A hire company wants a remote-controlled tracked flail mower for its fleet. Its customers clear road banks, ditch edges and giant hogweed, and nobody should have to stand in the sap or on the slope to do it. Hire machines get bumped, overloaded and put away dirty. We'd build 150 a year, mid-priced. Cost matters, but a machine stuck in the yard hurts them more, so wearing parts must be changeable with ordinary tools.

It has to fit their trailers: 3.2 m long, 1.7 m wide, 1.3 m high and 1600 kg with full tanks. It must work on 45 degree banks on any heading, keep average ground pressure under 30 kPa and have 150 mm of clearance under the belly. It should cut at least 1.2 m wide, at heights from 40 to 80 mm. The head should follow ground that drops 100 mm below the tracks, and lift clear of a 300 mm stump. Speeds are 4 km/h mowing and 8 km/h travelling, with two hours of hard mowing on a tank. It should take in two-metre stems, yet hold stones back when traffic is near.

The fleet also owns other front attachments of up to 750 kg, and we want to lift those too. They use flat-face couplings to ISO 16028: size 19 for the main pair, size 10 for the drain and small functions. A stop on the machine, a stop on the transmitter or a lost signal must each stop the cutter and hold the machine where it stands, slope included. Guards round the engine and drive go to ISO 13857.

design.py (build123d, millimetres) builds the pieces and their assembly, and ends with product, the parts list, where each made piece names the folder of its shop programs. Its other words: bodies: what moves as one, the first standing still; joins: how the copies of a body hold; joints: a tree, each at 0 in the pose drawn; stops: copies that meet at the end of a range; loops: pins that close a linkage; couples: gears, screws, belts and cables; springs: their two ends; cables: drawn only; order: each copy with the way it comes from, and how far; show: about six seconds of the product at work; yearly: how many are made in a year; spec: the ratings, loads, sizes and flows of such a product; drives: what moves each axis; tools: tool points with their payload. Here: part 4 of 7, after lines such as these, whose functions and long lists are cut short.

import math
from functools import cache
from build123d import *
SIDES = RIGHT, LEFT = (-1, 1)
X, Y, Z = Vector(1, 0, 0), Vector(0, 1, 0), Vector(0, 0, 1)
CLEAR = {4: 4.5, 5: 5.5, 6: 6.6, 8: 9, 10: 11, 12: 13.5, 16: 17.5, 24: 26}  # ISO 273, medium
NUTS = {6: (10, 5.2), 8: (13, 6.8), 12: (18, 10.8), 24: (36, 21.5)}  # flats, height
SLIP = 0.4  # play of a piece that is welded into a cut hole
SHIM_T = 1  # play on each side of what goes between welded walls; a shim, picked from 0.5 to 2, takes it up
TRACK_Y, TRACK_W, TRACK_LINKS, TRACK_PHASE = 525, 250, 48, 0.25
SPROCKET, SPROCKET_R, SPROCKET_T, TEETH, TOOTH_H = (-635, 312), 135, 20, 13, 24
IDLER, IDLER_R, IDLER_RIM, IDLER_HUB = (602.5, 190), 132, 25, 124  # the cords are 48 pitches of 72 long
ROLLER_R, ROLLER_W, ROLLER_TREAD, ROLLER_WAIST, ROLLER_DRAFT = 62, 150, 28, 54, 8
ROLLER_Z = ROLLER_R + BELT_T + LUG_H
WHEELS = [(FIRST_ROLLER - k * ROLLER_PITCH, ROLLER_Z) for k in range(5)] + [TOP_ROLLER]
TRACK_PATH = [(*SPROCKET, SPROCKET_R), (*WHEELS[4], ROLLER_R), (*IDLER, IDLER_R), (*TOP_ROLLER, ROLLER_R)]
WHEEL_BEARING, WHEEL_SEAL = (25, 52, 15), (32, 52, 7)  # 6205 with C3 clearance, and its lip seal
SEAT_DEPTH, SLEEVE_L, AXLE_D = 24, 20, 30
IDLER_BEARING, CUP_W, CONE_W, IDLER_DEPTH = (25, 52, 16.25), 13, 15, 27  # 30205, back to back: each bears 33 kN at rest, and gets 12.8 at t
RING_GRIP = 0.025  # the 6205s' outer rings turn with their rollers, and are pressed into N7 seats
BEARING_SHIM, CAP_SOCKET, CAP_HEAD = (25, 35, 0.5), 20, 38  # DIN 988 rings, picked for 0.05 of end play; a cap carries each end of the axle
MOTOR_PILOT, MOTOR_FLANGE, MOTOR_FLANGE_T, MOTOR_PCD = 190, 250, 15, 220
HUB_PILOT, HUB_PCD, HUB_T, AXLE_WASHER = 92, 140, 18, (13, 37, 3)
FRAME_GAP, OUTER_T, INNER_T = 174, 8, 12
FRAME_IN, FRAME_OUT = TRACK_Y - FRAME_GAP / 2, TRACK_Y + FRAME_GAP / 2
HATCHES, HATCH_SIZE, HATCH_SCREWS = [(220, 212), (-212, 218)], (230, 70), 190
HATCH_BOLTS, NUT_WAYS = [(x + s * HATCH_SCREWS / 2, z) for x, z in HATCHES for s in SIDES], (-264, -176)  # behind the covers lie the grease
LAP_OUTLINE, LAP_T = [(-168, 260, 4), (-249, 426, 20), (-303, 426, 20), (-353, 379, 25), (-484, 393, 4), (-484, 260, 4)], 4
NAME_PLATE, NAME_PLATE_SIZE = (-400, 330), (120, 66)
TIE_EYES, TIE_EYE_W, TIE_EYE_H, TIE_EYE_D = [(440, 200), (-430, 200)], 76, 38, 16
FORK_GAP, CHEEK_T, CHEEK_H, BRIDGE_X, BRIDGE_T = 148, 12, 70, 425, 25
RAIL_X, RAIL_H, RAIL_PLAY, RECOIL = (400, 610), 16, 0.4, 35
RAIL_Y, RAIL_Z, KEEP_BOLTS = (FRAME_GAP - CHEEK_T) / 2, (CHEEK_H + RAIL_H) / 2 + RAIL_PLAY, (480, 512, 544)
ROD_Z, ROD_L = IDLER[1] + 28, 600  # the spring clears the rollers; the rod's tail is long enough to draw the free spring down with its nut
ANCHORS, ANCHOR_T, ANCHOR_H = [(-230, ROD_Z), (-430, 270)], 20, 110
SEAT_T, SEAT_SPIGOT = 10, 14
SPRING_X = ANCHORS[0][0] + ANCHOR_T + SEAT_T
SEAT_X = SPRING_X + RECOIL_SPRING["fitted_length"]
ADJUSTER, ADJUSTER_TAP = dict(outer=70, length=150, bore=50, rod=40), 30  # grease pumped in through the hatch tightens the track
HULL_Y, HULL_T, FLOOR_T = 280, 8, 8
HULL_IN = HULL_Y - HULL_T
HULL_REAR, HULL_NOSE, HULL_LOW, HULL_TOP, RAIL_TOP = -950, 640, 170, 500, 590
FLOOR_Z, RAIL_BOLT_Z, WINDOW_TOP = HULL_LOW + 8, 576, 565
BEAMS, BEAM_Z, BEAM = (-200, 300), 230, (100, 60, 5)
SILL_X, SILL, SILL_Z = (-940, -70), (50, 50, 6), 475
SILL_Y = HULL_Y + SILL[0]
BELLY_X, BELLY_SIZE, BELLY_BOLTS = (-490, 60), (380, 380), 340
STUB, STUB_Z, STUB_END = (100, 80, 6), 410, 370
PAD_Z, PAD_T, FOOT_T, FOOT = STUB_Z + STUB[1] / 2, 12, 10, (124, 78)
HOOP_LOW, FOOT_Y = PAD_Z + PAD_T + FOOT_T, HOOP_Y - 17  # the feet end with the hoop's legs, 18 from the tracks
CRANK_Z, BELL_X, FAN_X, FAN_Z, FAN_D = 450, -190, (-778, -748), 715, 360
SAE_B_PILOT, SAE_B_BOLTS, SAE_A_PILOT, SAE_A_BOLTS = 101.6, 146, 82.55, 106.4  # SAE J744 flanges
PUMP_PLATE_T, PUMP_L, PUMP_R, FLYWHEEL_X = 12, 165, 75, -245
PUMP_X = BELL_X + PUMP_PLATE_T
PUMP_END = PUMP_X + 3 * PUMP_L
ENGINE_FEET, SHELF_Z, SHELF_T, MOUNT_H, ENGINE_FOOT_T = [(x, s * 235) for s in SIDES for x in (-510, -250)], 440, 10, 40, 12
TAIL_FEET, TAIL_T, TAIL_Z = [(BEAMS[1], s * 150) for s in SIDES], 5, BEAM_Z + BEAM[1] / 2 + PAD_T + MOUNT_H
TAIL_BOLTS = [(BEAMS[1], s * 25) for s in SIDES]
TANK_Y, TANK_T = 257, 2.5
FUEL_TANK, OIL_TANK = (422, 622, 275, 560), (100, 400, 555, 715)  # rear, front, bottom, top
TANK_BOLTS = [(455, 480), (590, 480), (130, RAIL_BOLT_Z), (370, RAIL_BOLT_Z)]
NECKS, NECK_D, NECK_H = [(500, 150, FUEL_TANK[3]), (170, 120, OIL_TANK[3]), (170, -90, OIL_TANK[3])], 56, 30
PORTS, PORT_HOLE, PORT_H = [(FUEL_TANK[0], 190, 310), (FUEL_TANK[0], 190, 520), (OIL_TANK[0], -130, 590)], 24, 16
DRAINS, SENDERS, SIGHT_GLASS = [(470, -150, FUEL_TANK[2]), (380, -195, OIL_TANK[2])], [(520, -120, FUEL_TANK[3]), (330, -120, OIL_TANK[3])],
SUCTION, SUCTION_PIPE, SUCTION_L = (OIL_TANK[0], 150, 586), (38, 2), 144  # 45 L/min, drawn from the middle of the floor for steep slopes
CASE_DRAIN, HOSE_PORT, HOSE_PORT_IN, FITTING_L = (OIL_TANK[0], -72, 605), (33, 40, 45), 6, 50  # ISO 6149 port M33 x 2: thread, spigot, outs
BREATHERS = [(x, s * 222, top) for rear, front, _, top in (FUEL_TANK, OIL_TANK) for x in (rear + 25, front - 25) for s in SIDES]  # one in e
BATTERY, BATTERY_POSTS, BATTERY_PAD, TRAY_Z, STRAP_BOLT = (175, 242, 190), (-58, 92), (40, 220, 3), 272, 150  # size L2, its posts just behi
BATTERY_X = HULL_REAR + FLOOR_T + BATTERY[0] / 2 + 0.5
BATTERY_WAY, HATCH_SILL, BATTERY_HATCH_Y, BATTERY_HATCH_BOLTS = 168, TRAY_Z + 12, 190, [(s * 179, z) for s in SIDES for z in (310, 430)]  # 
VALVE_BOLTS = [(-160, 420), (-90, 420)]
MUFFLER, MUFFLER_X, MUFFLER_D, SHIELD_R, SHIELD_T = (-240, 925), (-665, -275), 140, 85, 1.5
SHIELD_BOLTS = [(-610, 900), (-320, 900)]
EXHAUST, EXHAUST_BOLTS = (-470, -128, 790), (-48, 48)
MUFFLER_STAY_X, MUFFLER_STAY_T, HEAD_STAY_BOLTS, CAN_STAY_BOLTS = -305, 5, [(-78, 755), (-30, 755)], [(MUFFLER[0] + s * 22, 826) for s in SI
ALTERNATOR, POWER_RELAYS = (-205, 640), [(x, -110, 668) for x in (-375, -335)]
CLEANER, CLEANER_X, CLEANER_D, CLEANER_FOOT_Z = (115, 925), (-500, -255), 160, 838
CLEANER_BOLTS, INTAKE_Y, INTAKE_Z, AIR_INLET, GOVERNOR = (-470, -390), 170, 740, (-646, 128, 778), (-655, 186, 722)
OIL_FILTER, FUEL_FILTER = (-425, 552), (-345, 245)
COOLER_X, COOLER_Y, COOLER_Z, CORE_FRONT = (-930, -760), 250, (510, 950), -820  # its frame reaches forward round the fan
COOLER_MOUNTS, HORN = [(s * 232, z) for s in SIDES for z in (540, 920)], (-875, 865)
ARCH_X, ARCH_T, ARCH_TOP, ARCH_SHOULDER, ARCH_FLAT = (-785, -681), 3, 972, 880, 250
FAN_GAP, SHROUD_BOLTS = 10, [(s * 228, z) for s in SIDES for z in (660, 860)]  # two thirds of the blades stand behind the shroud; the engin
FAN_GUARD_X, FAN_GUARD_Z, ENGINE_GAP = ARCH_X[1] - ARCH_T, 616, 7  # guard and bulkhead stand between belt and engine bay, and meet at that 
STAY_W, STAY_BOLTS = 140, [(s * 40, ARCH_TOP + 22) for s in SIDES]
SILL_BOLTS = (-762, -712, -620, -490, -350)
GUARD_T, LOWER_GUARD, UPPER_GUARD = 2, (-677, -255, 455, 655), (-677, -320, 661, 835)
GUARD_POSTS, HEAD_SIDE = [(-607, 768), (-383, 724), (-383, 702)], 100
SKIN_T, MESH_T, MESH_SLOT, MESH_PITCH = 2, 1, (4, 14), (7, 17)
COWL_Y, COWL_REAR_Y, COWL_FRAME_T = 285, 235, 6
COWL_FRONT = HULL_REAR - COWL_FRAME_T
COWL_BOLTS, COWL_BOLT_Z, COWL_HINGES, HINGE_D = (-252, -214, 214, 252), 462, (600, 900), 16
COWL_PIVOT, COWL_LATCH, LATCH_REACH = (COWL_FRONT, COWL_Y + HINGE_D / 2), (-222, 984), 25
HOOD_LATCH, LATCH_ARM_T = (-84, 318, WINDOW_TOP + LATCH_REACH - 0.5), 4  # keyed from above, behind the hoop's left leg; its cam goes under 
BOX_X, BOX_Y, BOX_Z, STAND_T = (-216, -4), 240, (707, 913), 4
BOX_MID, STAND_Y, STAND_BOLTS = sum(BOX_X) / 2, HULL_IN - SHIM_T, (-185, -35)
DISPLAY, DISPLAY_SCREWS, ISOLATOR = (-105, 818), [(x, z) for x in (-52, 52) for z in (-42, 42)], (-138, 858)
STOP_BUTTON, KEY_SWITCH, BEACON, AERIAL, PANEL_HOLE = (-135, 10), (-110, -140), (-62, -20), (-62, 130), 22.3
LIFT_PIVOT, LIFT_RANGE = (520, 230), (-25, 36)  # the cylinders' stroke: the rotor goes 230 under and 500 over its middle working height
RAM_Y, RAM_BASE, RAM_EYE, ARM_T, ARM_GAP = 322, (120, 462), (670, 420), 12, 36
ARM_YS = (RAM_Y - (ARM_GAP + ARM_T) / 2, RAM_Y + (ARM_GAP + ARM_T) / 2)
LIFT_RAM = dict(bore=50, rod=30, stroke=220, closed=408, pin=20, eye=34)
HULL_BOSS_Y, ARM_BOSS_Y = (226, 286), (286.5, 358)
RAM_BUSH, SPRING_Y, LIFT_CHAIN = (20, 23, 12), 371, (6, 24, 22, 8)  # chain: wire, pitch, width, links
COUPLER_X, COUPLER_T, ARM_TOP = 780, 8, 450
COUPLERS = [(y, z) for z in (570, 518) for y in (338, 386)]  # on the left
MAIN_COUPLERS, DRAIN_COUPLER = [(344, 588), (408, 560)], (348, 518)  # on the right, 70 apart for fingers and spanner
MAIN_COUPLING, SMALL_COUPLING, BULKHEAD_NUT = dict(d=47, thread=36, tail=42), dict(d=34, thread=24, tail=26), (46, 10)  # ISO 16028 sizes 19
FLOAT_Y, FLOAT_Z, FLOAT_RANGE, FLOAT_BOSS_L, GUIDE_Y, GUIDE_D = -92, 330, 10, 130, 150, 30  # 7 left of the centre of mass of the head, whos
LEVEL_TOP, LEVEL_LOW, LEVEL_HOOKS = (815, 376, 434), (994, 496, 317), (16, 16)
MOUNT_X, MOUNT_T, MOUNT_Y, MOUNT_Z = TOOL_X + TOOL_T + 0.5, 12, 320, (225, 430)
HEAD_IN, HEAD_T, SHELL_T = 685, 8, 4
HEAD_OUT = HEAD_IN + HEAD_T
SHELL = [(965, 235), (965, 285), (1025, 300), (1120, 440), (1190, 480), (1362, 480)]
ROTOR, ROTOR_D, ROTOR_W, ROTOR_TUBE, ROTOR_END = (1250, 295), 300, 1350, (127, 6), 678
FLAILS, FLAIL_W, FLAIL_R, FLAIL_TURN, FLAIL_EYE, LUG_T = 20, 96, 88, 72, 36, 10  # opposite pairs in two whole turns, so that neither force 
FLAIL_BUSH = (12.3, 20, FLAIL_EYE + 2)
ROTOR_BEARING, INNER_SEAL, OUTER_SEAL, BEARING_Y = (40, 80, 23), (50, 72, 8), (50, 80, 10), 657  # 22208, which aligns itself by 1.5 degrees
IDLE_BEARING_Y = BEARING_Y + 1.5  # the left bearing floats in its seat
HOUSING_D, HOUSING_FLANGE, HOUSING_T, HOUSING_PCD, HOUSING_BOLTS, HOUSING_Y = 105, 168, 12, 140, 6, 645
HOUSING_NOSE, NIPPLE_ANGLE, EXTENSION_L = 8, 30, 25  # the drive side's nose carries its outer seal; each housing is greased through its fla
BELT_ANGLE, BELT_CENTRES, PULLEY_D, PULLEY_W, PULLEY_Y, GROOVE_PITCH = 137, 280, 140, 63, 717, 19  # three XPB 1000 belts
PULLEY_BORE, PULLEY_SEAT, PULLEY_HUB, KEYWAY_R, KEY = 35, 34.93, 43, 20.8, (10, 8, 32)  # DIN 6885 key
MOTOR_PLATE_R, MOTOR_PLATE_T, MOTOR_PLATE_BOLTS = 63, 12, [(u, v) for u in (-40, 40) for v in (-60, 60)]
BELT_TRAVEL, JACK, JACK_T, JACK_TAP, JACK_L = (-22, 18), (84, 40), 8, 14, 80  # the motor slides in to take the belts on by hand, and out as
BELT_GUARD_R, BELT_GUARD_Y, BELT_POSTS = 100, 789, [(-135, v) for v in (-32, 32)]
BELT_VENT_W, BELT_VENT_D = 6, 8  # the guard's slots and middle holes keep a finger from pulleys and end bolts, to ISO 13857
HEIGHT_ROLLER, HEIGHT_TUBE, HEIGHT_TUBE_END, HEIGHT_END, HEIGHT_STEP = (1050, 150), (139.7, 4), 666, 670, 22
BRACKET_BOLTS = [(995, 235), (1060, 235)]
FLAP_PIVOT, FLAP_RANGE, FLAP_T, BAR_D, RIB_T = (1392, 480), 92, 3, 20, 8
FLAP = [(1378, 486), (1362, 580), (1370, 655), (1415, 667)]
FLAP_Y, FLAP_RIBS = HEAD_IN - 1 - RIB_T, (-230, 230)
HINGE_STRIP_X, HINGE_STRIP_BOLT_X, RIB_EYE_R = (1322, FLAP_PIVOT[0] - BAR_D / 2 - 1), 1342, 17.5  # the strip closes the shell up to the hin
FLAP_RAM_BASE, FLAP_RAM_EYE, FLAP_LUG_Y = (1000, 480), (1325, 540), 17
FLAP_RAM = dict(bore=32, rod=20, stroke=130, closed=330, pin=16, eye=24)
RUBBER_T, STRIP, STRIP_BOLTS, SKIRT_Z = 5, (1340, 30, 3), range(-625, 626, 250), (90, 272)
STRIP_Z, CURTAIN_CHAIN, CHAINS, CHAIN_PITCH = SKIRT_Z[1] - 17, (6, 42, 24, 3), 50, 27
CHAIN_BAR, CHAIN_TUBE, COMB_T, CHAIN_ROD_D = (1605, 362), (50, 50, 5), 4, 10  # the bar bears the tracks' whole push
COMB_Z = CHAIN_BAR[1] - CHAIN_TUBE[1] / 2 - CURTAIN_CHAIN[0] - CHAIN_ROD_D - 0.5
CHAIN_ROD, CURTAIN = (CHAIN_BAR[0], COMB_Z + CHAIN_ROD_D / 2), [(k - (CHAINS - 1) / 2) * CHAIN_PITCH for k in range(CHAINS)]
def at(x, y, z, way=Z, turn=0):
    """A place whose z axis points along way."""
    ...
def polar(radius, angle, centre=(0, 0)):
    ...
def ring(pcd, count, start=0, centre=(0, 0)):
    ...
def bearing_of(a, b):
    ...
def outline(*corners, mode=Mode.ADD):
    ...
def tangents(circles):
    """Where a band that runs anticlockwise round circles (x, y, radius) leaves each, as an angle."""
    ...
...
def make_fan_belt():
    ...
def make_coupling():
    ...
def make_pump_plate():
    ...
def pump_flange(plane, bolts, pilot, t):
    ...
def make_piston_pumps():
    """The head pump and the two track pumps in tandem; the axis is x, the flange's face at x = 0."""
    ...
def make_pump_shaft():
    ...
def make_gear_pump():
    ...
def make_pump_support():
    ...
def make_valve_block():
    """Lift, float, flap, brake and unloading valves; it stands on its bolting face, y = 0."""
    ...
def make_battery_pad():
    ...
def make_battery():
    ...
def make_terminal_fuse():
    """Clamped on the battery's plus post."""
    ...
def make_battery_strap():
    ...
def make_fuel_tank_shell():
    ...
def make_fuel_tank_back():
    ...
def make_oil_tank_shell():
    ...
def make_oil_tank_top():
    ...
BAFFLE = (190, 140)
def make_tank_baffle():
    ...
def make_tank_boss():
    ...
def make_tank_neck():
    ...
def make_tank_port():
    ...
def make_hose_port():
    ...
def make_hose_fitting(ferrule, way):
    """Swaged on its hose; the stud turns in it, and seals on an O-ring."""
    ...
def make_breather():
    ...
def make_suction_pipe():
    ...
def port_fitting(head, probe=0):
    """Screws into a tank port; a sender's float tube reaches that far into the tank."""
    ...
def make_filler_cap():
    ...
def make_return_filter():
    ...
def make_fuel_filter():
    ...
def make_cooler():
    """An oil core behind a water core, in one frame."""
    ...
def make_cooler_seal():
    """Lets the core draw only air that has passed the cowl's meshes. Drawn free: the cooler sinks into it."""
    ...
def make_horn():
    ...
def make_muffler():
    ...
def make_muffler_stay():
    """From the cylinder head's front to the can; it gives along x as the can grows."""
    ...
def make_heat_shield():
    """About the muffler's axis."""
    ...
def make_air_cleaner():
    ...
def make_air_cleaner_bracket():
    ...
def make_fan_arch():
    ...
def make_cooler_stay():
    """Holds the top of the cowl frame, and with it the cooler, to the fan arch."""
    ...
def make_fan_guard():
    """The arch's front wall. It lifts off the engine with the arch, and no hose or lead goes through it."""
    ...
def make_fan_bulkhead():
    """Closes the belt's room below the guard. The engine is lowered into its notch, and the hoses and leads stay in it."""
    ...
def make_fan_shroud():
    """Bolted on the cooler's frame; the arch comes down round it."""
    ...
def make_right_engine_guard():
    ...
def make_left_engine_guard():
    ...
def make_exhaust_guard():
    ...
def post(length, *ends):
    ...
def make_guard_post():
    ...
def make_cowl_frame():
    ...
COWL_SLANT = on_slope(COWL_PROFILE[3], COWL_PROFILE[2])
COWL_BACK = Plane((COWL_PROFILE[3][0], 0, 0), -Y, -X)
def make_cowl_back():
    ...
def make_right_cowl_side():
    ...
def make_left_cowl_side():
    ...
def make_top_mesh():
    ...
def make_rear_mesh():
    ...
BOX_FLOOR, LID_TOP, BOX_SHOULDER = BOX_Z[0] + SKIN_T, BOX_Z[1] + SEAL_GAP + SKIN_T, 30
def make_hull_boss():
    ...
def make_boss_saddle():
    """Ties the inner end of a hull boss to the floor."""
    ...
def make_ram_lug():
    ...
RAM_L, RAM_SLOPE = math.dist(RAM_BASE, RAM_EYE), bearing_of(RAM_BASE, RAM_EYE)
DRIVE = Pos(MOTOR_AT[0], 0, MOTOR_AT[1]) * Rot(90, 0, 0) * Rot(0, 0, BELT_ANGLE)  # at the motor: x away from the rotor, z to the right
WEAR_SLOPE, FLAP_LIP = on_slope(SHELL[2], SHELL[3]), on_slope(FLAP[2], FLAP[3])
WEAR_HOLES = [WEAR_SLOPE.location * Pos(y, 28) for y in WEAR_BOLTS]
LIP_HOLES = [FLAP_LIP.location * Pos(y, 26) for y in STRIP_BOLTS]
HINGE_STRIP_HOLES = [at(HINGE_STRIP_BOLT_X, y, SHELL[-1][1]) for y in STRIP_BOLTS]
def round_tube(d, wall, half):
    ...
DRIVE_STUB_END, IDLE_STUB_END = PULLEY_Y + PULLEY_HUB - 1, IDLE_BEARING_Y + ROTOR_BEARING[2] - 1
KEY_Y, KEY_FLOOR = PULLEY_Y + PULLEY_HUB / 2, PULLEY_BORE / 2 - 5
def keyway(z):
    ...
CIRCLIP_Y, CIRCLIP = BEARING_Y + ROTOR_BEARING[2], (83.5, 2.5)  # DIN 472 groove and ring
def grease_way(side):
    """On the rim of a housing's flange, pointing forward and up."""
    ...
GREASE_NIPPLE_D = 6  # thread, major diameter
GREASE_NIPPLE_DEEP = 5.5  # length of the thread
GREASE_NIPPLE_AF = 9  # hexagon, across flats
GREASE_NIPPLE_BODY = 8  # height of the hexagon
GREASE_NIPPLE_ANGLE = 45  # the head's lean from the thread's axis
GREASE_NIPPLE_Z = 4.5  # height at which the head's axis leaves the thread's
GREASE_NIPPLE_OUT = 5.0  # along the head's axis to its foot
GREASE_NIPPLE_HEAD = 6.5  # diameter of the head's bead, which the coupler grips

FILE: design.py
def make_grease_nipple_nipple():
    lean = math.radians(GREASE_NIPPLE_ANGLE)
    along = (math.sin(lean), 0, math.cos(lean))
    with BuildPart() as nipple:
        Cylinder(GREASE_NIPPLE_D / 2, GREASE_NIPPLE_DEEP, align=(Align.CENTER, Align.CENTER, Align.MAX))
        chamfer(nipple.edges().group_by(Axis.Z)[0], 0.6)
        with BuildSketch():
            RegularPolygon(GREASE_NIPPLE_AF / 2, 6, major_radius=False, rotation=30)  # a flat faces +x
        extrude(amount=GREASE_NIPPLE_BODY)
        with BuildSketch(Plane(origin=(0, 0, GREASE_NIPPLE_Z), x_dir=(along[2], 0, -along[0]), z_dir=(0, -1, 0))):  # half the head
            f = GREASE_NIPPLE_OUT
            Polygon((0, 0), (3, 0), (3, f), (2.45, f + 1.4), (2.45, f + 2.8), (GREASE_NIPPLE_HEAD / 2, f + 3.8), (GREASE_NIPPLE_HEAD / 2, f + 4.9), (1.6, f + 7.5), (0, f + 7.5), align=None)
        revolve(axis=Axis((0, 0, GREASE_NIPPLE_Z), along))
        with Locations(Plane(origin=(0, 0, GREASE_NIPPLE_Z), x_dir=(along[2], 0, -along[0]), z_dir=along).offset(GREASE_NIPPLE_OUT + 7.5)):
            Cylinder(1, 1, mode=Mode.SUBTRACT)
            with Locations((0, 0, -0.9)):
                Sphere(0.9)  # the ball that closes it
        with Locations((0, 0, -GREASE_NIPPLE_DEEP)):
            Cylinder(1.25, GREASE_NIPPLE_DEEP + GREASE_NIPPLE_Z, align=(Align.CENTER, Align.CENTER, Align.MIN), mode=Mode.SUBTRACT)
    return nipple.part


def make_nipple_extension():
    with BuildPart() as extension:
        hexagon(9, Pos(), EXTENSION_L)
        rod(6, Pos(0, 0, -5.5), 5.5)
        bore(6, 8, at(0, 0, EXTENSION_L))
        bore(2.5, EXTENSION_L + 5.5, at(0, 0, EXTENSION_L))
    return extension.part


BALL_D = 12


def ball_row(grow=0):
    d, outer, width = ROTOR_BEARING
    return Solid.make_torus((d + outer) / 4, BALL_D / 2 + grow, Plane((0, 0, width / 2)))


def make_rotor_inner_ring():
    blank = make_inner_ring(*ROTOR_BEARING)
    with BuildPart() as race:
        add(blank)
        add(ball_row(0.05), mode=Mode.SUBTRACT)
    return race.part


def make_rotor_outer_ring():
    blank = make_outer_ring(*ROTOR_BEARING)
    with BuildPart() as race:
        add([blank, ball_row()])
    return race.part


def make_circlip():
    with BuildPart() as clip:
        with BuildSketch():
            Circle(CIRCLIP[0] / 2)
            holes(72, (1.2, 0))
            window(30, 45, -7, 7, 1)
        extrude(amount=CIRCLIP[1])
    return clip.part


def make_bearing_cover():
    with BuildPart() as cover:
        with BuildSketch():
            Circle(HOUSING_FLANGE / 2)
            holes(CLEAR[8], *ring(HOUSING_PCD, HOUSING_BOLTS))
        extrude(amount=3)
    return cover.part


def make_pulley_spacer():
    with BuildPart() as spacer:
        with BuildSketch(Plane.XZ):
            tube_profile(ROTOR_BEARING[0] + 0.1, OUTER_SEAL[0], PULLEY_Y - CIRCLIP_Y)
        revolve(axis=Axis.Z)
    return spacer.part


def make_end_washer():
    with BuildPart() as washer:
        with BuildSketch():
            Circle(24)
            holes(CLEAR[12], (0, 0))
        extrude(amount=6)
    return washer.part


GROOVES = [PULLEY_W / 2 + k * GROOVE_PITCH for k in (-1, 0, 1)]


def wedge(depth):
    """Half the width of a 34 degree SPB groove, that far under the pitch line."""
    return 7 - depth * math.tan(math.radians(17))


def make_pulley():
    r, hole = PULLEY_D / 2, PULLEY_BORE / 2
    grooves = [p for z in GROOVES for p in ((r + 3.5, z - wedge(-3.5)), (r - 14, z - wedge(14)), (r - 14, z + wedge(14)), (r + 3.5, z + wedge(-3.5)))]
    with BuildPart() as pulley:
        with BuildSketch(Plane.XZ):
            outline((hole, 1), (hole + 1, 0), (r + 3.5, 0), *grooves, (r + 3.5, PULLEY_W), (46, PULLEY_W), (45, PULLEY_W - 1), (45, PULLEY_HUB), (hole, PULLEY_HUB))
        revolve(axis=Axis.Z)
        block(0, KEYWAY_R, -KEY[0] / 2, KEY[0] / 2, 0, PULLEY_HUB, mode=Mode.SUBTRACT)
    return pulley.part


def make_wedge_belt():
    r = PULLEY_D / 2
    with BuildPart() as belt:
        with BuildSketch(Plane((0, r, 0), Y, X)):
            outline((3.5, -wedge(-3.5)), (3.5, wedge(-3.5)), (-9.5, wedge(9.5)), (-9.5, -wedge(9.5)))
        sweep(path=band([(0, 0, r), (-BELT_CENTRES, 0, r)]))
    return belt.part


def make_motor_plate():
    half = [(MOTOR_PLATE_R, 70, 10), (16, 92, 16), (-16, 92, 16), (-53, 72, 12)]
    with BuildPart() as plate:
        with BuildSketch():
            outline(*half, (-MOTOR_PLATE_R - 1, 0, 80), *[(u, -v, r) for u, v, r in half[::-1]])
            holes(SAE_B_PILOT + 0.3, (0, 0))
            holes(12, *ring(SAE_B_BOLTS, 2, 90))
            holes(8, *MOTOR_PLATE_BOLTS)
        extrude(amount=MOTOR_PLATE_T)
        tapped(6, JACK_TAP + 2, at(MOTOR_PLATE_R, JACK[1], MOTOR_PLATE_T / 2, X))
    return plate.part


def make_jack_lug():
    with BuildPart() as lug:
        with BuildSketch(Plane.YZ):
            outline((-12, 0), (12, 0), (12, -20, 6), (-12, -20, 6))
            outline((-3.3, 1), (3.3, 1), (3.3, -9.5, 3), (-3.3, -9.5, 3), mode=Mode.SUBTRACT)
        extrude(amount=JACK_T)
    return lug.part


MOTOR_FACE = HEAD_IN - MOTOR_PLATE_T
HEAD_PORTS = [at(0, 0, z) * Rot(0, 0, -55) * at(81, y, 0, X) for y, z in ((-28, -170), (28, -182), (15, -80))]  # two work ports and the drain


def make_head_motor():
    """Axial-piston motor with an outrigger bearing for the belts' pull; its SAE B flange stands on z = 0."""
    with BuildPart() as motor:
        pump_flange(Plane((0, 0, 0), Y, -Z), SAE_B_BOLTS, SAE_B_PILOT - 6, 14)
        with BuildSketch(Plane.XZ):
            outline((0, -150), (54, -150), (56, -50, 10), (46, -30), (46, -10), (SAE_B_PILOT / 2, -10), (SAE_B_PILOT / 2, 9.5), (40, 9.5), (38, 32), (0, 32))
        revolve(axis=Axis.Z)
        bore(45.1, 92, at(0, 0, 32))
        block(-56, 62, -56, 56, -205, -135, 12)  # port block
        for port, flats in zip(HEAD_PORTS, (32, 32, 19)):
            hexagon(flats, port * Pos(0, 0, -36), 36)
        bore(CLEAR[12], 14, *[at(x, y, 0) for x, y in ring(SAE_B_BOLTS, 2, 90)])
    return motor.part


def make_head_motor_shaft():
    seat, end = PULLEY_Y - MOTOR_FACE, DRIVE_STUB_END - MOTOR_FACE
    with BuildPart() as shaft:
        with BuildSketch(Plane.XZ):
            outline((0, -59.5), (22.5, -59.5), (22.5, seat), (PULLEY_SEAT / 2, seat), (PULLEY_SEAT / 2, end - 1), (PULLEY_BORE / 2 - 1, end), (0, end))
        revolve(axis=Axis.Z)
        keyway(KEY_Y - MOTOR_FACE)
        tapped(12, 24, at(0, 0, end))
    return shaft.part


BELT_GUARD = [(0, 0, BELT_GUARD_R), (-BELT_CENTRES, 0, BELT_GUARD_R)]

def make_belt_guard_rim():
    with BuildPart() as rim:
        with BuildSketch():
            wrap(*BELT_GUARD)
            wrap(*BELT_GUARD, grow=-SKIN_T, mode=Mode.SUBTRACT)
            with Locations((-BELT_CENTRES / 2, BELT_GUARD_R)):
                Rectangle(1, 10, mode=Mode.SUBTRACT)  # the seam, welded
        extrude(amount=BELT_GUARD_Y - HEAD_OUT - 1)
        with BuildSketch():  # way to the grease nipple
            outline(BELT_GUARD[1][:2], *[polar(2 * BELT_GUARD_R, NIPPLE_ANGLE - BELT_ANGLE + s * 6, BELT_GUARD[1]) for s in SIDES])
        extrude(amount=HOUSING_T + 2, mode=Mode.SUBTRACT)
    return rim.part


def make_belt_guard_face():
    with BuildPart() as face:
        with BuildSketch():
            wrap(*BELT_GUARD, grow=-1)
            holes(CLEAR[8], *BELT_POSTS)
            for x, _, _ in BELT_GUARD:  # a vent over each pulley
                holes(BELT_VENT_D, (x, 0))
                for radius, span in ((38, 24), (54, 28), (70, 31)):
                    for middle in (-47, 133):
                        SlotArc(Edge.make_three_point_arc(*[polar(radius, middle + k * span, (x, 0)) for k in (-1, 0, 1)]), BELT_VENT_W, mode=Mode.SUBTRACT)
        extrude(amount=SKIN_T)
    return face.part


def make_belt_guard_post():
    return post(BELT_GUARD_Y - HEAD_OUT)


def make_height_roller_tube():
    return round_tube(*HEIGHT_TUBE, HEIGHT_TUBE_END)


HEIGHT_HUB_L = 32


def make_height_roller_hub():
    r, seat, top = HEIGHT_TUBE[0] / 2 - HEIGHT_TUBE[1] - SLIP / 2, (WHEEL_BEARING[1] - RING_GRIP) / 2, HEIGHT_HUB_L
    with BuildPart() as hub:
        with BuildSketch(Plane.XZ):
            outline((22, 0), (35, 0), (36, 1), (36, top - 12), (r - 1, top - 12), (r, top - 11), (r, top - 1), (r - 1, top), (seat + 0.6, top), (seat, top - 1), (seat, top - SEAT_DEPTH), (22, top - SEAT_DEPTH))
        revolve(axis=Axis.Z)
    return hub.part


HEIGHT_BEARING_Y = HEIGHT_END - SEAT_DEPTH


def make_height_roller_stub():
    journal, land, shoulder, end = WHEEL_BEARING[0] / 2, WHEEL_SEAL[0] / 2, WHEEL_BEARING[2] + 0.5, HEAD_OUT + HEAD_T + 8 - HEIGHT_BEARING_Y  # end play for the welded head
    with BuildPart() as stub:
        with BuildSketch(Plane.XZ):
            outline((0, -2), (journal - 1, -2), (journal, -1), (journal, shoulder), (land - 0.6, shoulder), (land, shoulder + 1), (land, end - 1), (land - 1, end), (0, end))
        revolve(axis=Axis.Z)
    return stub.part


def make_roller_bracket():
    (x0, z), (x1, _) = BRACKET_BOLTS
    with BuildPart() as bracket:
        with BuildSketch(Plane.XZ):
            wrap((*HEIGHT_ROLLER, 34), (x1, z + 2 * HEIGHT_STEP, 18), (x0, z + 2 * HEIGHT_STEP, 18), (x0, z - 20, 18))
            holes(WHEEL_SEAL[0] + SLIP, HEIGHT_ROLLER)
            holes(CLEAR[12], *[(x, z + k * HEIGHT_STEP) for x in (x0, x1) for k in range(3)])  # cut 30, 60 and 90
        extrude(amount=HEAD_T / 2, both=True)
    return bracket.part


def make_flap_skin():
    with BuildPart() as skin:
        add(folded(FLAP_T, 5, X, *across(FLAP, -FLAP_Y, FLAP_Y)))
        bore(CLEAR[8], FLAP_T, *LIP_HOLES)
        with BuildSketch(on_slope(*FLAP[:2])):  # notches for the ribs' eyes
            with Locations(*[(y, 0) for y in FLAP_RIBS]):
                Rectangle(RIB_T + SLIP, 15)
        extrude(amount=-FLAP_T, mode=Mode.SUBTRACT)
    return skin.part


def flap_rib(inset):
    """inset: how far its back lies inside the skin's outer face."""
    planes = [on_slope(a, b).offset(-inset) for a, b in zip(FLAP, FLAP[1:])]
    spot = lambda k, along: (lambda p: (p.X, p.Z))(planes[k].from_local_coords((0, along, 0)))
    back = [spot(0, 0), (*spot(1, inset / 9), 5), (*spot(2, 0.87 * inset), 8 - inset), spot(2, math.dist(*FLAP[2:]))]
    with BuildPart() as rib:
        with BuildSketch(Plane.XZ):
            outline(*back, (FLAP[3][0] + 4, FLAP[3][1] - 22, 6), (FLAP[3][0] - 16, FLAP[3][1] - 40, 12), (FLAP_PIVOT[0] + 17, FLAP_PIVOT[1]))
            with Locations(FLAP_PIVOT):
                Circle(RIB_EYE_R)
            holes(BAR_D + 0.4, FLAP_PIVOT)
        extrude(amount=RIB_T / 2, both=True)
    return rib.part


def make_flap_end():
    return flap_rib(0)


def make_flap_rib():
    return flap_rib(FLAP_T)


def make_flap_lug():
    skin = on_slope(FLAP[0], FLAP[1])
    low, high = ((p.X, p.Z) for p in (skin.from_local_coords((0, v, 0)) for v in (8, 86)))
    x, z = FLAP_RAM_EYE
    with BuildPart() as lug:
        with BuildSketch(Plane.XZ):
            outline(low, high, (x - 21, z + 19, 18), (x - 21, z - 17, 18))
            holes(FLAP_RAM["pin"] + 0.1, FLAP_RAM_EYE)
        extrude(amount=RIB_T / 2, both=True)
    return lug.part


def make_hinge_fork():
    """Carries the hinge bar beside a rib of the flap."""
    (x, z), under = FLAP_PIVOT, SHELL[-1][1] - SHELL_T
    with BuildPart() as fork:
        with BuildSketch(Plane.XZ):
            outline((x - 92, under), (x - 20, under), (x - 16, z - 1, 2), (x, z - 1), (x, z + 6), (x + 22, z + 6, 3), (x + 22, z - 24, 20), (x - 50, z - 24, 20), (x - 92, under - 6, 3))
            with Locations((x, z + BAR_D)):
                SlotCenterToCenter(2 * BAR_D, BAR_D + 0.8, rotation=90, mode=Mode.SUBTRACT)
        extrude(amount=RIB_T / 2, both=True)
    return fork.part


def make_hinge_bar():
    with BuildPart() as bar:
        Cylinder(BAR_D / 2, 2 * HEAD_IN)
        tapped(10, 22, at(0, 0, HEAD_IN), at(0, 0, -HEAD_IN, -Z))
    return bar.part


def make_chain_bar():
    with BuildPart() as bar:
        with BuildSketch(Plane.XZ):
            box_section(*CHAIN_TUBE)
        extrude(amount=HEAD_IN, both=True)
    return bar.part


def make_chain_comb():
    """The chains' top links stand in its slots under the bar, and a rod through them lies on it. Its front sheds the stems."""
    front, rear = CHAIN_BAR[0] + CHAIN_TUBE[0] / 2, CHAIN_BAR[0] - CHAIN_TUBE[0] / 2
    with BuildPart() as comb:
        add(folded(COMB_T, 4, X, *across([(front, CHAIN_BAR[1]), (front, COMB_Z), (rear, COMB_Z)], -HEAD_IN, HEAD_IN)))
        with BuildSketch(Plane.XY.offset(COMB_Z)):
            with Locations(*[(CHAIN_ROD[0], y) for y in CURTAIN]):
                RectangleRounded(CURTAIN_CHAIN[2] + 1, CURTAIN_CHAIN[0] + 1, 1)
        extrude(amount=-COMB_T, mode=Mode.SUBTRACT)
    return comb.part


CHAIN_ROD_L = HEAD_IN + HEAD_OUT - 1


def make_chain_rod():
    with BuildPart() as bar:
        Cylinder(CHAIN_ROD_D / 2, CHAIN_ROD_L)
    return bar.part


def make_clamp_strip():
    with BuildPart() as strip:
        with BuildSketch():
            RectangleRounded(*STRIP[:2], 3)
            holes(CLEAR[8], *[(y, 0) for y in STRIP_BOLTS])
        extrude(amount=STRIP[2])
    return strip.part


def curtain(drop):
    with BuildPart() as sheet:
        with BuildSketch():
            with Locations((0, drop / 2 - 17)):
                RectangleRounded(2 * FLAP_Y, drop, 4)
            holes(CLEAR[8], *[(y, 0) for y in STRIP_BOLTS])
        extrude(amount=RUBBER_T)
    return sheet.part


def make_rear_curtain():
    return curtain(SKIRT_Z[1] - SKIRT_Z[0])


def make_flap_curtain():
    return curtain(90)


# ---------------------------------------------------------------- places

def pair(x, y, z, turn=0):
    """Right and left, each with its z axis pointing outward."""
    return [at(x, s * y, z, Y * s, turn * -s) for s in SIDES]


def plates(*ys):
    return [Pos(0, s * y, 0) for s in SIDES for y in ys]


def faces(centres, distance):
    """On both sides of each wheel, pointing away from it."""
    return [at(x, y + e * distance, z, Y * e) for x, y, z in centres for e in SIDES]


def pairs(points, y):
    return [at(x, s * y, z, Y * s) for s in SIDES for x, z in points]


def ram(base, eye, y):
    """Places of a cylinder's barrel and rod."""
    barrel = Pos(base[0], y, base[1]) * Rot(0, -bearing_of(base, eye), 0)
    return barrel, barrel * Pos(math.dist(base, eye) - (LIFT_RAM if y else FLAP_RAM)["closed"], 0, 0)


def xyz(point, y=0):
    return [point[0], y, point[1]]


ROLLERS = [(x, s * TRACK_Y, z) for s in SIDES for x, z in WHEELS]
IDLERS = [(IDLER[0], s * TRACK_Y, IDLER[1]) for s in SIDES]
WHEEL_SEATS, IDLER_SEATS = faces(ROLLERS, ROLLER_W / 2 - SEAT_DEPTH), faces(IDLERS, IDLER_SEAT)
HEIGHT_SEATS = pair(*xyz(HEIGHT_ROLLER, HEIGHT_BEARING_Y))
SEAL_SEATS = [p * Pos(0, 0, depth - WHEEL_SEAL[2] - 1) for places, depth in ((WHEEL_SEATS + HEIGHT_SEATS, SEAT_DEPTH), (IDLER_SEATS, IDLER_DEPTH)) for p in places]
SHIM_PLACES = [at(x, y + e * (FRAME_GAP / 2 - SHIM_T), z, Y * e, e * (90 if z == ROLLER_Z else -90)) for x, y, z in ROLLERS for e in SIDES]
TRAVEL_MOTORS = pair(*xyz(SPROCKET, FRAME_IN))
on_rod = lambda x, way=X: [at(x, y, ROD_Z, way) for _, y, _ in IDLERS]
ADJUSTERS = [p * Rot(0, 0, turn) for p, turn in zip(on_rod(SEAT_X + SEAT_T), (180, 0))]
STOP_NUT_X = SPRING_X + SEAT_SPIGOT + RECOIL
FIRST_TOOTH = tangents(TRACK_PATH)[-1] + TRACK_PHASE * 360 / TEETH
SPROCKETS = [Pos(SPROCKET[0], s * TRACK_Y, SPROCKET[1]) * Rot(90, 0, 0) * Rot(0, 0, FIRST_TOOTH) for s in SIDES]
HUB_BOLTS = ring(HUB_PCD, 5, FIRST_TOOTH, SPROCKET)
RAMS = [ram(RAM_BASE, RAM_EYE, s * RAM_Y) for s in SIDES]
FLAP_BARREL, FLAP_ROD = ram(FLAP_RAM_BASE, FLAP_RAM_EYE, 0)
RAM_EYES = [r[k] * Pos(k * LIFT_RAM["closed"], 0, 0) for k in (0, 1) for r in RAMS]  # both barrels', then both rods'
FLAP_EYES = [FLAP_BARREL, FLAP_ROD * Pos(FLAP_RAM["closed"], 0, 0)]
RAM_LINES = [Pos(RAM_BASE[0], s * SPRING_Y, RAM_BASE[1]) * Rot(0, -RAM_SLOPE, 0) for s in SIDES]
LEVEL_EYES = [[Vector(x, s * y, z) for x, y, z in (LEVEL_TOP, LEVEL_LOW)] for s in SIDES]
LEVEL_ENDS = [(a + (b - a).normalized() * LEVEL_HOOKS[0], b + (a - b).normalized() * LEVEL_HOOKS[1]) for a, b in LEVEL_EYES]
LEVEL_PLACES = [at(*a, b - a) for a, b in LEVEL_ENDS]
FLOAT_AXIS = at(MOUNT_X, FLOAT_Y, FLOAT_Z, -X)
STATIONS = [Pos(ROTOR[0], (k / (FLAILS - 1) - 0.5) * (ROTOR_W - FLAIL_W), ROTOR[1]) * Rot(90, 0, 0) * Rot(0, 0, k % 2 * 180 + k // 2 * FLAIL_TURN) for k in range(FLAILS)]
FLAIL_PINS = [p * Pos(FLAIL_R, 0, 0) for p in STATIONS]
FLAIL_BOLTS = [p * Rot(180 * (p.position.Y < 0), 0, 0) for p in FLAIL_PINS]  # all heads look toward the middle, so that each bolt draws out inside the head
LUG_FACE = FLAIL_BUSH[2] / 2 + LUG_T
ROTOR_AXIS = pair(*xyz(ROTOR))
on_rotor = lambda y: [p * Pos(0, 0, y) for p in ROTOR_AXIS]
ROTOR_SEATS = [on_rotor(BEARING_Y)[0], on_rotor(IDLE_BEARING_Y)[1]]
GREASE_WAYS = [p * grease_way(s) for p, s in zip(on_rotor(HOUSING_Y), SIDES)]
on_motor = lambda y, u=0, v=0: DRIVE * Pos(u, v, y)
on_jack = lambda u: on_motor(HEAD_IN - MOTOR_PLATE_T / 2, u, JACK[1]) * at(0, 0, 0, X)
SKIRT = Plane((SHELL[0][0], 0, STRIP_Z), Y, -X).location
LIP = FLAP_LIP.location * Pos(0, 26)
COWL_SIDES = [Plane.XZ.offset(COWL_Y - SKIN_T - MESH_T).location, Plane.XZ.offset(SKIN_T - COWL_Y).location]
LATCHES = [at(HULL_REAR, *COWL_LATCH, X, 180), at(*HOOD_LATCH, Z, -90)]
PANEL_PARTS = [at(*STOP_BUTTON, LID_TOP), at(*KEY_SWITCH, LID_TOP), at(*BEACON, LID_TOP), at(ISOLATOR[0], -BOX_Y, ISOLATOR[1], -Y)]
COUPLER_PLACES = [at(COUPLER_X + COUPLER_T / 2, s * y, z, X) for s, places in ((RIGHT, [*MAIN_COUPLERS, DRAIN_COUPLER]), (LEFT, COUPLERS)) for y, z in places]
ELBOW_PLACES = [p * at(0, 0, -size["tail"], -Z, 180 * (p.position.Y < 0)) for p, size in zip(COUPLER_PLACES, [MAIN_COUPLING] * 2 + [SMALL_COUPLING] * 3)]
SERVICE_PORTS = [at(*p, -Z) for p in DRAINS] + [at(*p) for p in SENDERS] + [at(*SIGHT_GLASS, X)]
HOSE_PORTS, VENT_PORTS = [at(*p, -X) for p in (SUCTION, CASE_DRAIN)], [at(*p) for p in BREATHERS]
PORT_MOUTHS = [p * Pos(0, 0, PORT_H) for p in SERVICE_PORTS]
CRANK = Pos(0, 0, CRANK_Z)
WELD_NUT_PLACES = {  # behind walls too thin for a thread, by the piece that carries them
    "Battery tray": [at(BATTERY_X, s * STRAP_BOLT, TRAY_Z - 4, -Z) for s in SIDES],
    "Air cleaner bracket": [at(x, CLEANER[0] + 98, CLEANER_FOOT_Z - 4, -Z) for x in CLEANER_BOLTS],
    "Box stand": [at(x, s * (STAND_Y - STAND_T), RAIL_BOLT_Z, -Y * s) for s in SIDES for x in STAND_BOLTS],
    "Head shell": [at(SHELL[0][0] + SHELL_T, y, STRIP_Z, X) for y in STRIP_BOLTS] + [p * at(0, 0, -SHELL_T, -Z) for p in HINGE_STRIP_HOLES],
    "Wear skin": [p * at(0, 0, -SHELL_T - 4, -Z) for p in WEAR_HOLES],
}

if __name__ == "__main__":
    track, sprocket, roller, sleeve = make_track(), make_sprocket(), make_track_roller(), make_seal_sleeve()
    inner_ring, outer_ring, seal = make_inner_ring(*WHEEL_BEARING), make_outer_ring(*WHEEL_BEARING), make_seal(*WHEEL_SEAL)

    def copies(piece, places):
        return [place * piece for place in places]

    assembly = Compound(children=[
        make_hull_floor(),  # Hull floor-1
        *copies(make_hull_side(), plates(HULL_Y - HULL_T / 2)),  # Hull side
        *copies(make_cross_beam(), [Pos(x, 0, BEAM_Z) for x in BEAMS]),  # Cross beam
        *copies(make_sill(), [Pos(0, -HULL_Y - SILL[0] / 2, SILL_Z) * Rot(180, 0, 0), Pos(0, HULL_Y + SILL[0] / 2, SILL_Z)]),  # Sill
        *copies(make_engine_shelf(), [Location((x, y, SHELF_Z), (0, 0, 180 * (y < 0))) for x, y in ENGINE_FEET]),  # Engine shelf
        Pos(BATTERY_X, 0, TRAY_Z) * make_battery_tray(),  # Battery tray-1
        *copies(make_hull_boss(), pair(*xyz(LIFT_PIVOT, HULL_BOSS_Y[0]))),  # Hull boss
        *copies(make_boss_saddle(), plates(HULL_BOSS_Y[0] + ARM_T)),  # Boss saddle
        *copies(make_mount_pad(), [Pos(x, y, BEAM_Z + BEAM[1] / 2) for x, y in TAIL_FEET]),  # Mount pad
        *copies(make_hoop_stub(), [Pos(0, s * (HULL_Y + STUB_END) / 2, STUB_Z) for s in SIDES]),  # Hoop stub
        *copies(make_hoop_pad(), [Location((0, s * FOOT_Y, PAD_Z), (0, 0, 180 * (s < 0))) for s in SIDES]),  # Hoop pad
        *copies(make_ram_lug(), plates(*ARM_YS)),  # Ram lug
        *copies(make_motor_tube(), pair(*xyz(SPROCKET, (HULL_Y + FRAME_IN - INNER_T) / 2))),  # Motor tube
        *copies(make_inner_frame_plate(), plates(FRAME_IN - INNER_T / 2)),  # Inner frame plate
        *copies(make_outer_frame_plate(), plates(FRAME_OUT + OUTER_T / 2)),  # Outer frame plate
        *copies(make_lap_plate(), plates(FRAME_OUT + OUTER_T + LAP_T / 2)),  # Lap plate
        *copies(make_frame_roof(), plates(TRACK_Y)),  # Frame roof
        *copies(make_frame_anchor(), [Pos(x, s * TRACK_Y, z) for s in SIDES for x, z in ANCHORS]),  # Frame anchor
        *copies(make_fork_rail(), [Pos(sum(RAIL_X) / 2, s * (TRACK_Y + e * RAIL_Y), IDLER[1] + k * RAIL_Z) for s in SIDES for e, k in ((-1, -1), (-1, 1), (1, 1))]),  # Fork rail
        *copies(make_keep_rail(), [Pos(sum(RAIL_X) / 2, s * (TRACK_Y + RAIL_Y), IDLER[1] - RAIL_Z) for s in SIDES]),  # Keep rail
        *copies(make_bolt(8, 20), pairs([(x, IDLER[1] - RAIL_Z) for x in KEEP_BOLTS], FRAME_OUT + OUTER_T)),  # Keep rail bolt
        *copies(make_tie_down_eye(), pairs(TIE_EYES, FRAME_OUT + OUTER_T)),  # Tie-down eye
        *copies(make_belly_guard(), [at(x, 0, FLOOR_Z, -Z) for x in BELLY_X]),  # Belly guard
        *copies(make_bolt(8, 12), [at(*p, FLOOR_Z - 4, -Z) for x in BELLY_X for p in belly_bolts(x)]),  # Belly bolt
        *copies(roller, [at(*p, Y) for p in ROLLERS]),  # Track roller
        *copies(make_roller_axle(), [at(*p, Y) for p in ROLLERS]),  # Roller axle
        *copies(make_idler_hub(), [at(*p, Y) for p in IDLERS]),  # Idler hub
        *copies(make_idler_disc(), [at(*p, Y) for p in IDLERS]),  # Idler disc
        *copies(make_idler_axle(), [at(*p, Y) for p in IDLERS]),  # Idler axle
        *copies(make_bush(*BEARING_SHIM), [p * Pos(0, 0, CONE_FRONT - BEARING_SHIM[2]) for p in IDLER_SEATS]),  # Bearing shim
        *copies(make_idler_cone(), IDLER_SEATS),  # Idler bearing inner ring
        *copies(make_idler_cup(), IDLER_SEATS),  # Idler bearing outer ring
        *copies(make_idler_cap(), faces(IDLERS, CAP_Y)),  # Idler cap
        *copies(inner_ring, WHEEL_SEATS + HEIGHT_SEATS),  # Wheel bearing inner ring
        *copies(outer_ring, WHEEL_SEATS + HEIGHT_SEATS),  # Wheel bearing outer ring
        *copies(seal, SEAL_SEATS),  # Wheel seal
        *copies(sleeve, [p * Pos(0, 0, WHEEL_BEARING[2]) for p in WHEEL_SEATS]),  # Seal sleeve
        *copies(make_axle_shim(), SHIM_PLACES),  # Axle shim
        *copies(make_bush(*AXLE_WASHER), pairs(WHEELS, FRAME_OUT + OUTER_T)),  # Axle washer
        *copies(make_bolt(12, 30), pairs(WHEELS, FRAME_OUT + OUTER_T + AXLE_WASHER[2]) + [at(x, s * (FRAME_IN - INNER_T), z, -Y * s) for s in SIDES for x, z in WHEELS]),  # Axle bolt
        *copies(make_fork_cheek(), faces(IDLERS, FORK_GAP / 2)),  # Fork cheek
        *copies(make_fork_bridge(), [Pos(BRIDGE_X, y, z) for _, y, z in IDLERS]),  # Fork bridge
        *copies(make_screw(12, 35, "countersunk"), faces(IDLERS, FORK_GAP / 2 + CHEEK_T)),  # Idler screw
        *copies(make_adjuster_barrel(), ADJUSTERS),  # Adjuster barrel
        *copies(make_adjuster_plunger(), ADJUSTERS),  # Adjuster plunger
        *copies(make_threaded_rod(24, ROD_L), on_rod(SEAT_X + SEAT_T + ADJUSTER_TAP)),  # Tension rod
        *copies(make_nut(24, "plain"), on_rod(STOP_NUT_X) + on_rod(ANCHORS[0][0], -X)),  # Tension nut
        *copies(make_nut(24, "thin"), on_rod(STOP_NUT_X + NUTS[24][1]) + on_rod(ANCHORS[0][0] - NUTS[24][1], -X) + on_rod(SEAT_X - SEAT_SPIGOT, -X)),  # Tension locknut
        *copies(make_spring_seat(), on_rod(SEAT_X) + on_rod(SPRING_X, -X)),  # Spring seat
        *copies(make_recoil_spring(), on_rod(SEAT_X, -X)),  # Recoil spring
        *copies(make_tensioner_hatch(), pairs(HATCHES, FRAME_OUT + OUTER_T)),  # Tensioner hatch
        *copies(make_bolt(8, 12), pairs(HATCH_BOLTS, FRAME_OUT + OUTER_T + 3)),  # Hatch bolt
        at(*xyz(NAME_PLATE, -FRAME_OUT - OUTER_T - LAP_T), -Y) * make_name_plate(),  # Name plate-1
        *copies(make_bolt(5, 12), [at(x, -FRAME_OUT - OUTER_T - LAP_T - 1, z, -Y) for x, z in name_plate_holes(*NAME_PLATE)]),  # Name plate screw
        *copies(make_travel_motor(), TRAVEL_MOTORS),  # Travel motor
        *copies(make_travel_hub(), pair(*xyz(SPROCKET, FRAME_IN), FIRST_TOOTH)),  # Travel motor hub
        *copies(make_bolt(12, 30), pairs(ring(MOTOR_PCD, 8, 22.5, SPROCKET), FRAME_IN + MOTOR_FLANGE_T)),  # Travel motor bolt
        *copies(sprocket, SPROCKETS),  # Sprocket
        *copies(make_bolt(12, 35), pairs(HUB_BOLTS, TRACK_Y + SPROCKET_T / 2)),  # Sprocket bolt
        *copies(track, [Pos(0, s * TRACK_Y, 0) * Rot(90, 0, 0) for s in SIDES]),  # Rubber track

        *copies(make_engine_mount(), [Pos(x, y, SHELF_Z) for x, y in ENGINE_FEET] + [Pos(x, y, TAIL_Z - MOUNT_H) for x, y in TAIL_FEET]),  # Engine mount
        make_engine(),  # Diesel engine-1
        CRANK * make_crankshaft(),  # Crankshaft-1
        Pos(0, 0, FAN_Z) * make_fan(),  # Engine fan-1
        Pos(0, *ALTERNATOR) * make_alternator_pulley(),  # Alternator pulley-1
        make_fan_belt(),  # Fan belt-1
        *copies(make_power_relay(), [at(*p, -Y) for p in POWER_RELAYS]),  # Power relay
        *copies(make_bolt(8, 16), [at(*p, -Y) * Pos(0, 0, 3) for p in POWER_RELAYS]),  # Relay bolt
        *copies(make_bolt(10, 25), [at(x, y, SHELF_Z + MOUNT_H + ENGINE_FOOT_T) for x, y in ENGINE_FEET]),  # Engine bolt
        at(FLYWHEEL_X, 0, CRANK_Z, X) * make_coupling(),  # Pump coupling-1
        *copies(make_bolt(8, 20), [at(FLYWHEEL_X + 8, y, z, X) for y, z in COUPLING_BOLTS]),  # Coupling bolt
        at(BELL_X, 0, CRANK_Z, X) * make_pump_plate(),  # Pump plate-1
        *copies(make_bolt(10, 30), [at(PUMP_X, y, z, X) for y, z in BELL_BOLTS]),  # Pump plate bolt
        Pos(PUMP_X, 0, CRANK_Z) * make_piston_pumps(),  # Piston pumps-1
        Pos(PUMP_X, 0, CRANK_Z) * make_pump_shaft(),  # Pump shaft-1
        *copies(make_bolt(12, 30), [at(PUMP_X + 14, y, z, X) for y, z in ring(SAE_B_BOLTS, 2, 0, (0, CRANK_Z))]),  # Pump bolt
        Pos(PUMP_END, 0, CRANK_Z) * make_gear_pump(),  # Gear pump-1
        *copies(make_bolt(10, 25), [at(PUMP_END + 12, y, z, X) for y, z in ring(SAE_A_BOLTS, 2, 0, (0, CRANK_Z))]),  # Gear pump bolt
        make_pump_support(),  # Pump support-1
        *copies(make_bolt(10, 16), [at(x, y, CRANK_Z - PUMP_R - TAIL_T, -Z) for x, y in TAIL_BOLTS] + [at(x, y, TAIL_Z + TAIL_T) for x, y in TAIL_FEET]),  # Support bolt
        Pos(0, -HULL_IN, 0) * make_valve_block(),  # Valve block-1
        *copies(make_bolt(8, 20), [at(x, -HULL_Y, z, -Y) for x, z in VALVE_BOLTS]),  # Valve bolt
        Pos(BATTERY_X, 0, TRAY_Z) * make_battery(),  # Battery-1
        Pos(BATTERY_X + BATTERY_POSTS[0], -BATTERY_POSTS[1], TRAY_Z + BATTERY[2]) * Rot(0, 0, 180) * make_terminal_fuse(),  # Terminal fuse-1
        Pos(BATTERY_X, 0, TRAY_Z + BATTERY[2]) * make_battery_pad(),  # Battery pad-1
        Pos(BATTERY_X, 0, TRAY_Z) * make_battery_strap(),  # Battery strap-1
        *copies(make_bolt(8, 12), [at(BATTERY_X, s * STRAP_BOLT, TRAY_Z + 2) for s in SIDES]),  # Strap bolt
        make_fuel_tank_shell(),  # Fuel tank shell-1
        make_fuel_tank_back(),  # Fuel tank back-1
        make_oil_tank_shell(),  # Oil tank shell-1
        make_oil_tank_top(),  # Oil tank top-1
        *copies(make_tank_baffle(), [Pos(sum(t[:2]) / 2, 0, t[2] + TANK_T + BAFFLE[1] / 2) for t in (FUEL_TANK, OIL_TANK)]),  # Tank baffle

        *copies(make_tank_boss(), pairs(TANK_BOLTS, TANK_Y)),  # Tank boss
        *copies(make_tank_shim(), [at(x, s * (HULL_IN - SHIM_T), z, Y * s, -90 * s) for points in (TANK_BOLTS, [(x, RAIL_BOLT_Z) for x in STAND_BOLTS]) for s in SIDES for x, z in points]),  # Tank shim
        *copies(make_bolt(8, 20), pairs(TANK_BOLTS, HULL_Y)),  # Tank bolt
        *copies(make_tank_neck(), [at(*p) for p in NECKS]),  # Tank neck
        *copies(make_tank_port(), [at(*p, -X) for p in PORTS] + SERVICE_PORTS + VENT_PORTS),  # Tank port
        *copies(make_breather(), [p * Pos(0, 0, PORT_H) for p in VENT_PORTS]),  # Tank breather
        *copies(port_fitting(10), PORT_MOUTHS[:2]),  # Drain plug
        PORT_MOUTHS[2] * port_fitting(28, 290),  # Fuel level sender-1
        PORT_MOUTHS[3] * port_fitting(28, 80),  # Oil level switch-1
        PORT_MOUTHS[4] * port_fitting(8),  # Sight glass-1
        *copies(make_hose_port(), HOSE_PORTS),  # Hose port
        HOSE_PORTS[0] * Pos(0, 0, PORT_H) * make_hose_fitting(44, 25),  # Suction fitting-1
        HOSE_PORTS[1] * Pos(0, 0, PORT_H) * make_hose_fitting(36, 19),  # Drain fitting-1
        HOSE_PORTS[1] * Pos(0, 0, -HOSE_PORT_IN - SUCTION_L / 2) * make_suction_pipe(),  # Drain pipe-1
        HOSE_PORTS[0] * Pos(0, 0, -HOSE_PORT_IN - SUCTION_L / 2) * make_suction_pipe(),  # Suction pipe-1
        *copies(make_filler_cap(), [at(x, y, z + NECK_H) for x, y, z in NECKS[:2]]),  # Filler cap
        at(*NECKS[2][:2], NECKS[2][2] + NECK_H) * make_return_filter(),  # Return filter-1
        Pos(*FUEL_FILTER, 0) * make_fuel_filter(),  # Fuel filter-1
        *copies(make_bolt(8, 20), [at(x, INTAKE_Y + 6, z, Y) for x, z in FUEL_FILTER_BOLTS]),  # Filter bolt
        make_muffler(),  # Muffler-1
        *copies(make_bolt(8, 20), [at(EXHAUST[0] + x, EXHAUST[1], EXHAUST[2] + 8) for x in EXHAUST_BOLTS]),  # Muffler bolt
        Pos(MUFFLER_STAY_X, 0, 0) * make_muffler_stay(),  # Muffler stay-1
        *copies(make_bolt(8, 16), [at(MUFFLER_STAY_X + MUFFLER_STAY_T, *p, X) for p in HEAD_STAY_BOLTS + CAN_STAY_BOLTS]),  # Muffler stay bolt
        Pos(0, *MUFFLER) * make_heat_shield(),  # Heat shield-1
        *copies(make_bolt(6, 12), [at(x, MUFFLER[0] - SHIELD_R, z, -Y) for x, z in SHIELD_BOLTS]),  # Shield screw
        make_air_cleaner_bracket(),  # Air cleaner bracket-1
        make_air_cleaner(),  # Air cleaner-1
        *copies(make_bolt(8, 16), [at(x, INTAKE_Y + 4, INTAKE_Z, Y) for x in CLEANER_BOLTS]),  # Cleaner bracket bolt
        *copies(make_bolt(8, 20), [at(x, CLEANER[0] + 98, CLEANER_FOOT_Z + 8) for x in CLEANER_BOLTS]),  # Air cleaner bolt
        make_fan_arch(),  # Fan arch-1
        Pos(COOLER_X[1], 0, 0) * make_fan_shroud(),  # Fan shroud-1
        *copies(make_bolt(6, 12), [at(COOLER_X[1] + ARCH_T, *p, X) for p in SHROUD_BOLTS]),  # Shroud bolt
        Pos(FAN_GUARD_X, 0, 0) * make_fan_bulkhead(),  # Fan bulkhead-1
        Pos(FAN_GUARD_X, 0, 0) * make_fan_guard(),  # Fan guard-1
        make_right_engine_guard(),  # Right engine guard-1
        make_left_engine_guard(),  # Left engine guard-1
        *copies(make_bolt(6, 10), pairs([(x, SILL_Z) for x in SILL_BOLTS[:2]], SILL_Y + ARCH_T)),  # Arch bolt
        *copies(make_bolt(6, 10), pairs([(x, SILL_Z) for x in SILL_BOLTS[2:]], SILL_Y + GUARD_T)),  # Guard bolt
        *copies(make_bolt(8, 12), [at(x, -SILL_Y - GUARD_T, z, -Y) for x, z in GUARD_POSTS]),  # Post bolt
        *copies(make_screw(8, 30, "set"), [at(x, -HEAD_SIDE - 15, z, -Y) for x, z in GUARD_POSTS]),  # Post stud
        *copies(make_guard_post(), [at(x, -HEAD_SIDE, z, -Y) for x, z in GUARD_POSTS]),  # Guard post
        make_exhaust_guard(),  # Exhaust guard-1
        make_cooler(),  # Cooler-1
        Pos(HULL_REAR, 0, 0) * make_cooler_seal(),  # Cooler seal-1
        at(HORN[0], -COOLER_Y, HORN[1], -Y) * make_horn(),  # Horn-1
        *copies(make_rubber_mount(30, COOLER_X[0] - HULL_REAR, 8, 14), [at(COOLER_X[0], y, z, -X) for y, z in COOLER_MOUNTS]),  # Cooler mount
        *copies(make_bolt(8, 16), [at(COWL_FRONT, y, z, -X) for y, z in COOLER_MOUNTS]),  # Cooler bolt
        Pos(COWL_FRONT, 0, 0) * make_cowl_frame(),  # Cowl frame-1
        *copies(make_bolt(8, 16), [at(COWL_FRONT, y, COWL_BOLT_Z, -X) for y in COWL_BOLTS]),  # Cowl frame bolt
        make_cooler_stay(),  # Cooler stay-1
        *copies(make_bolt(6, 10), [at(HULL_REAR + ARCH_T, *p, X) for p in STAY_BOLTS]),  # Stay bolt
        Pos(HULL_REAR, 0, 0) * make_battery_hatch(),  # Battery hatch-1
        *copies(make_bolt(6, 10), [at(HULL_REAR - 3, *p, -X) for p in BATTERY_HATCH_BOLTS]),  # Battery hatch bolt
        make_cowl_back(),  # Cowl back-1
        make_right_cowl_side(),  # Right cowl side-1
        make_left_cowl_side(),  # Left cowl side-1
        COWL_SLANT.offset(-SKIN_T - MESH_T).location * make_top_mesh(),  # Top mesh-1
        COWL_BACK.offset(-SKIN_T - MESH_T).location * make_rear_mesh(),  # Rear mesh-1
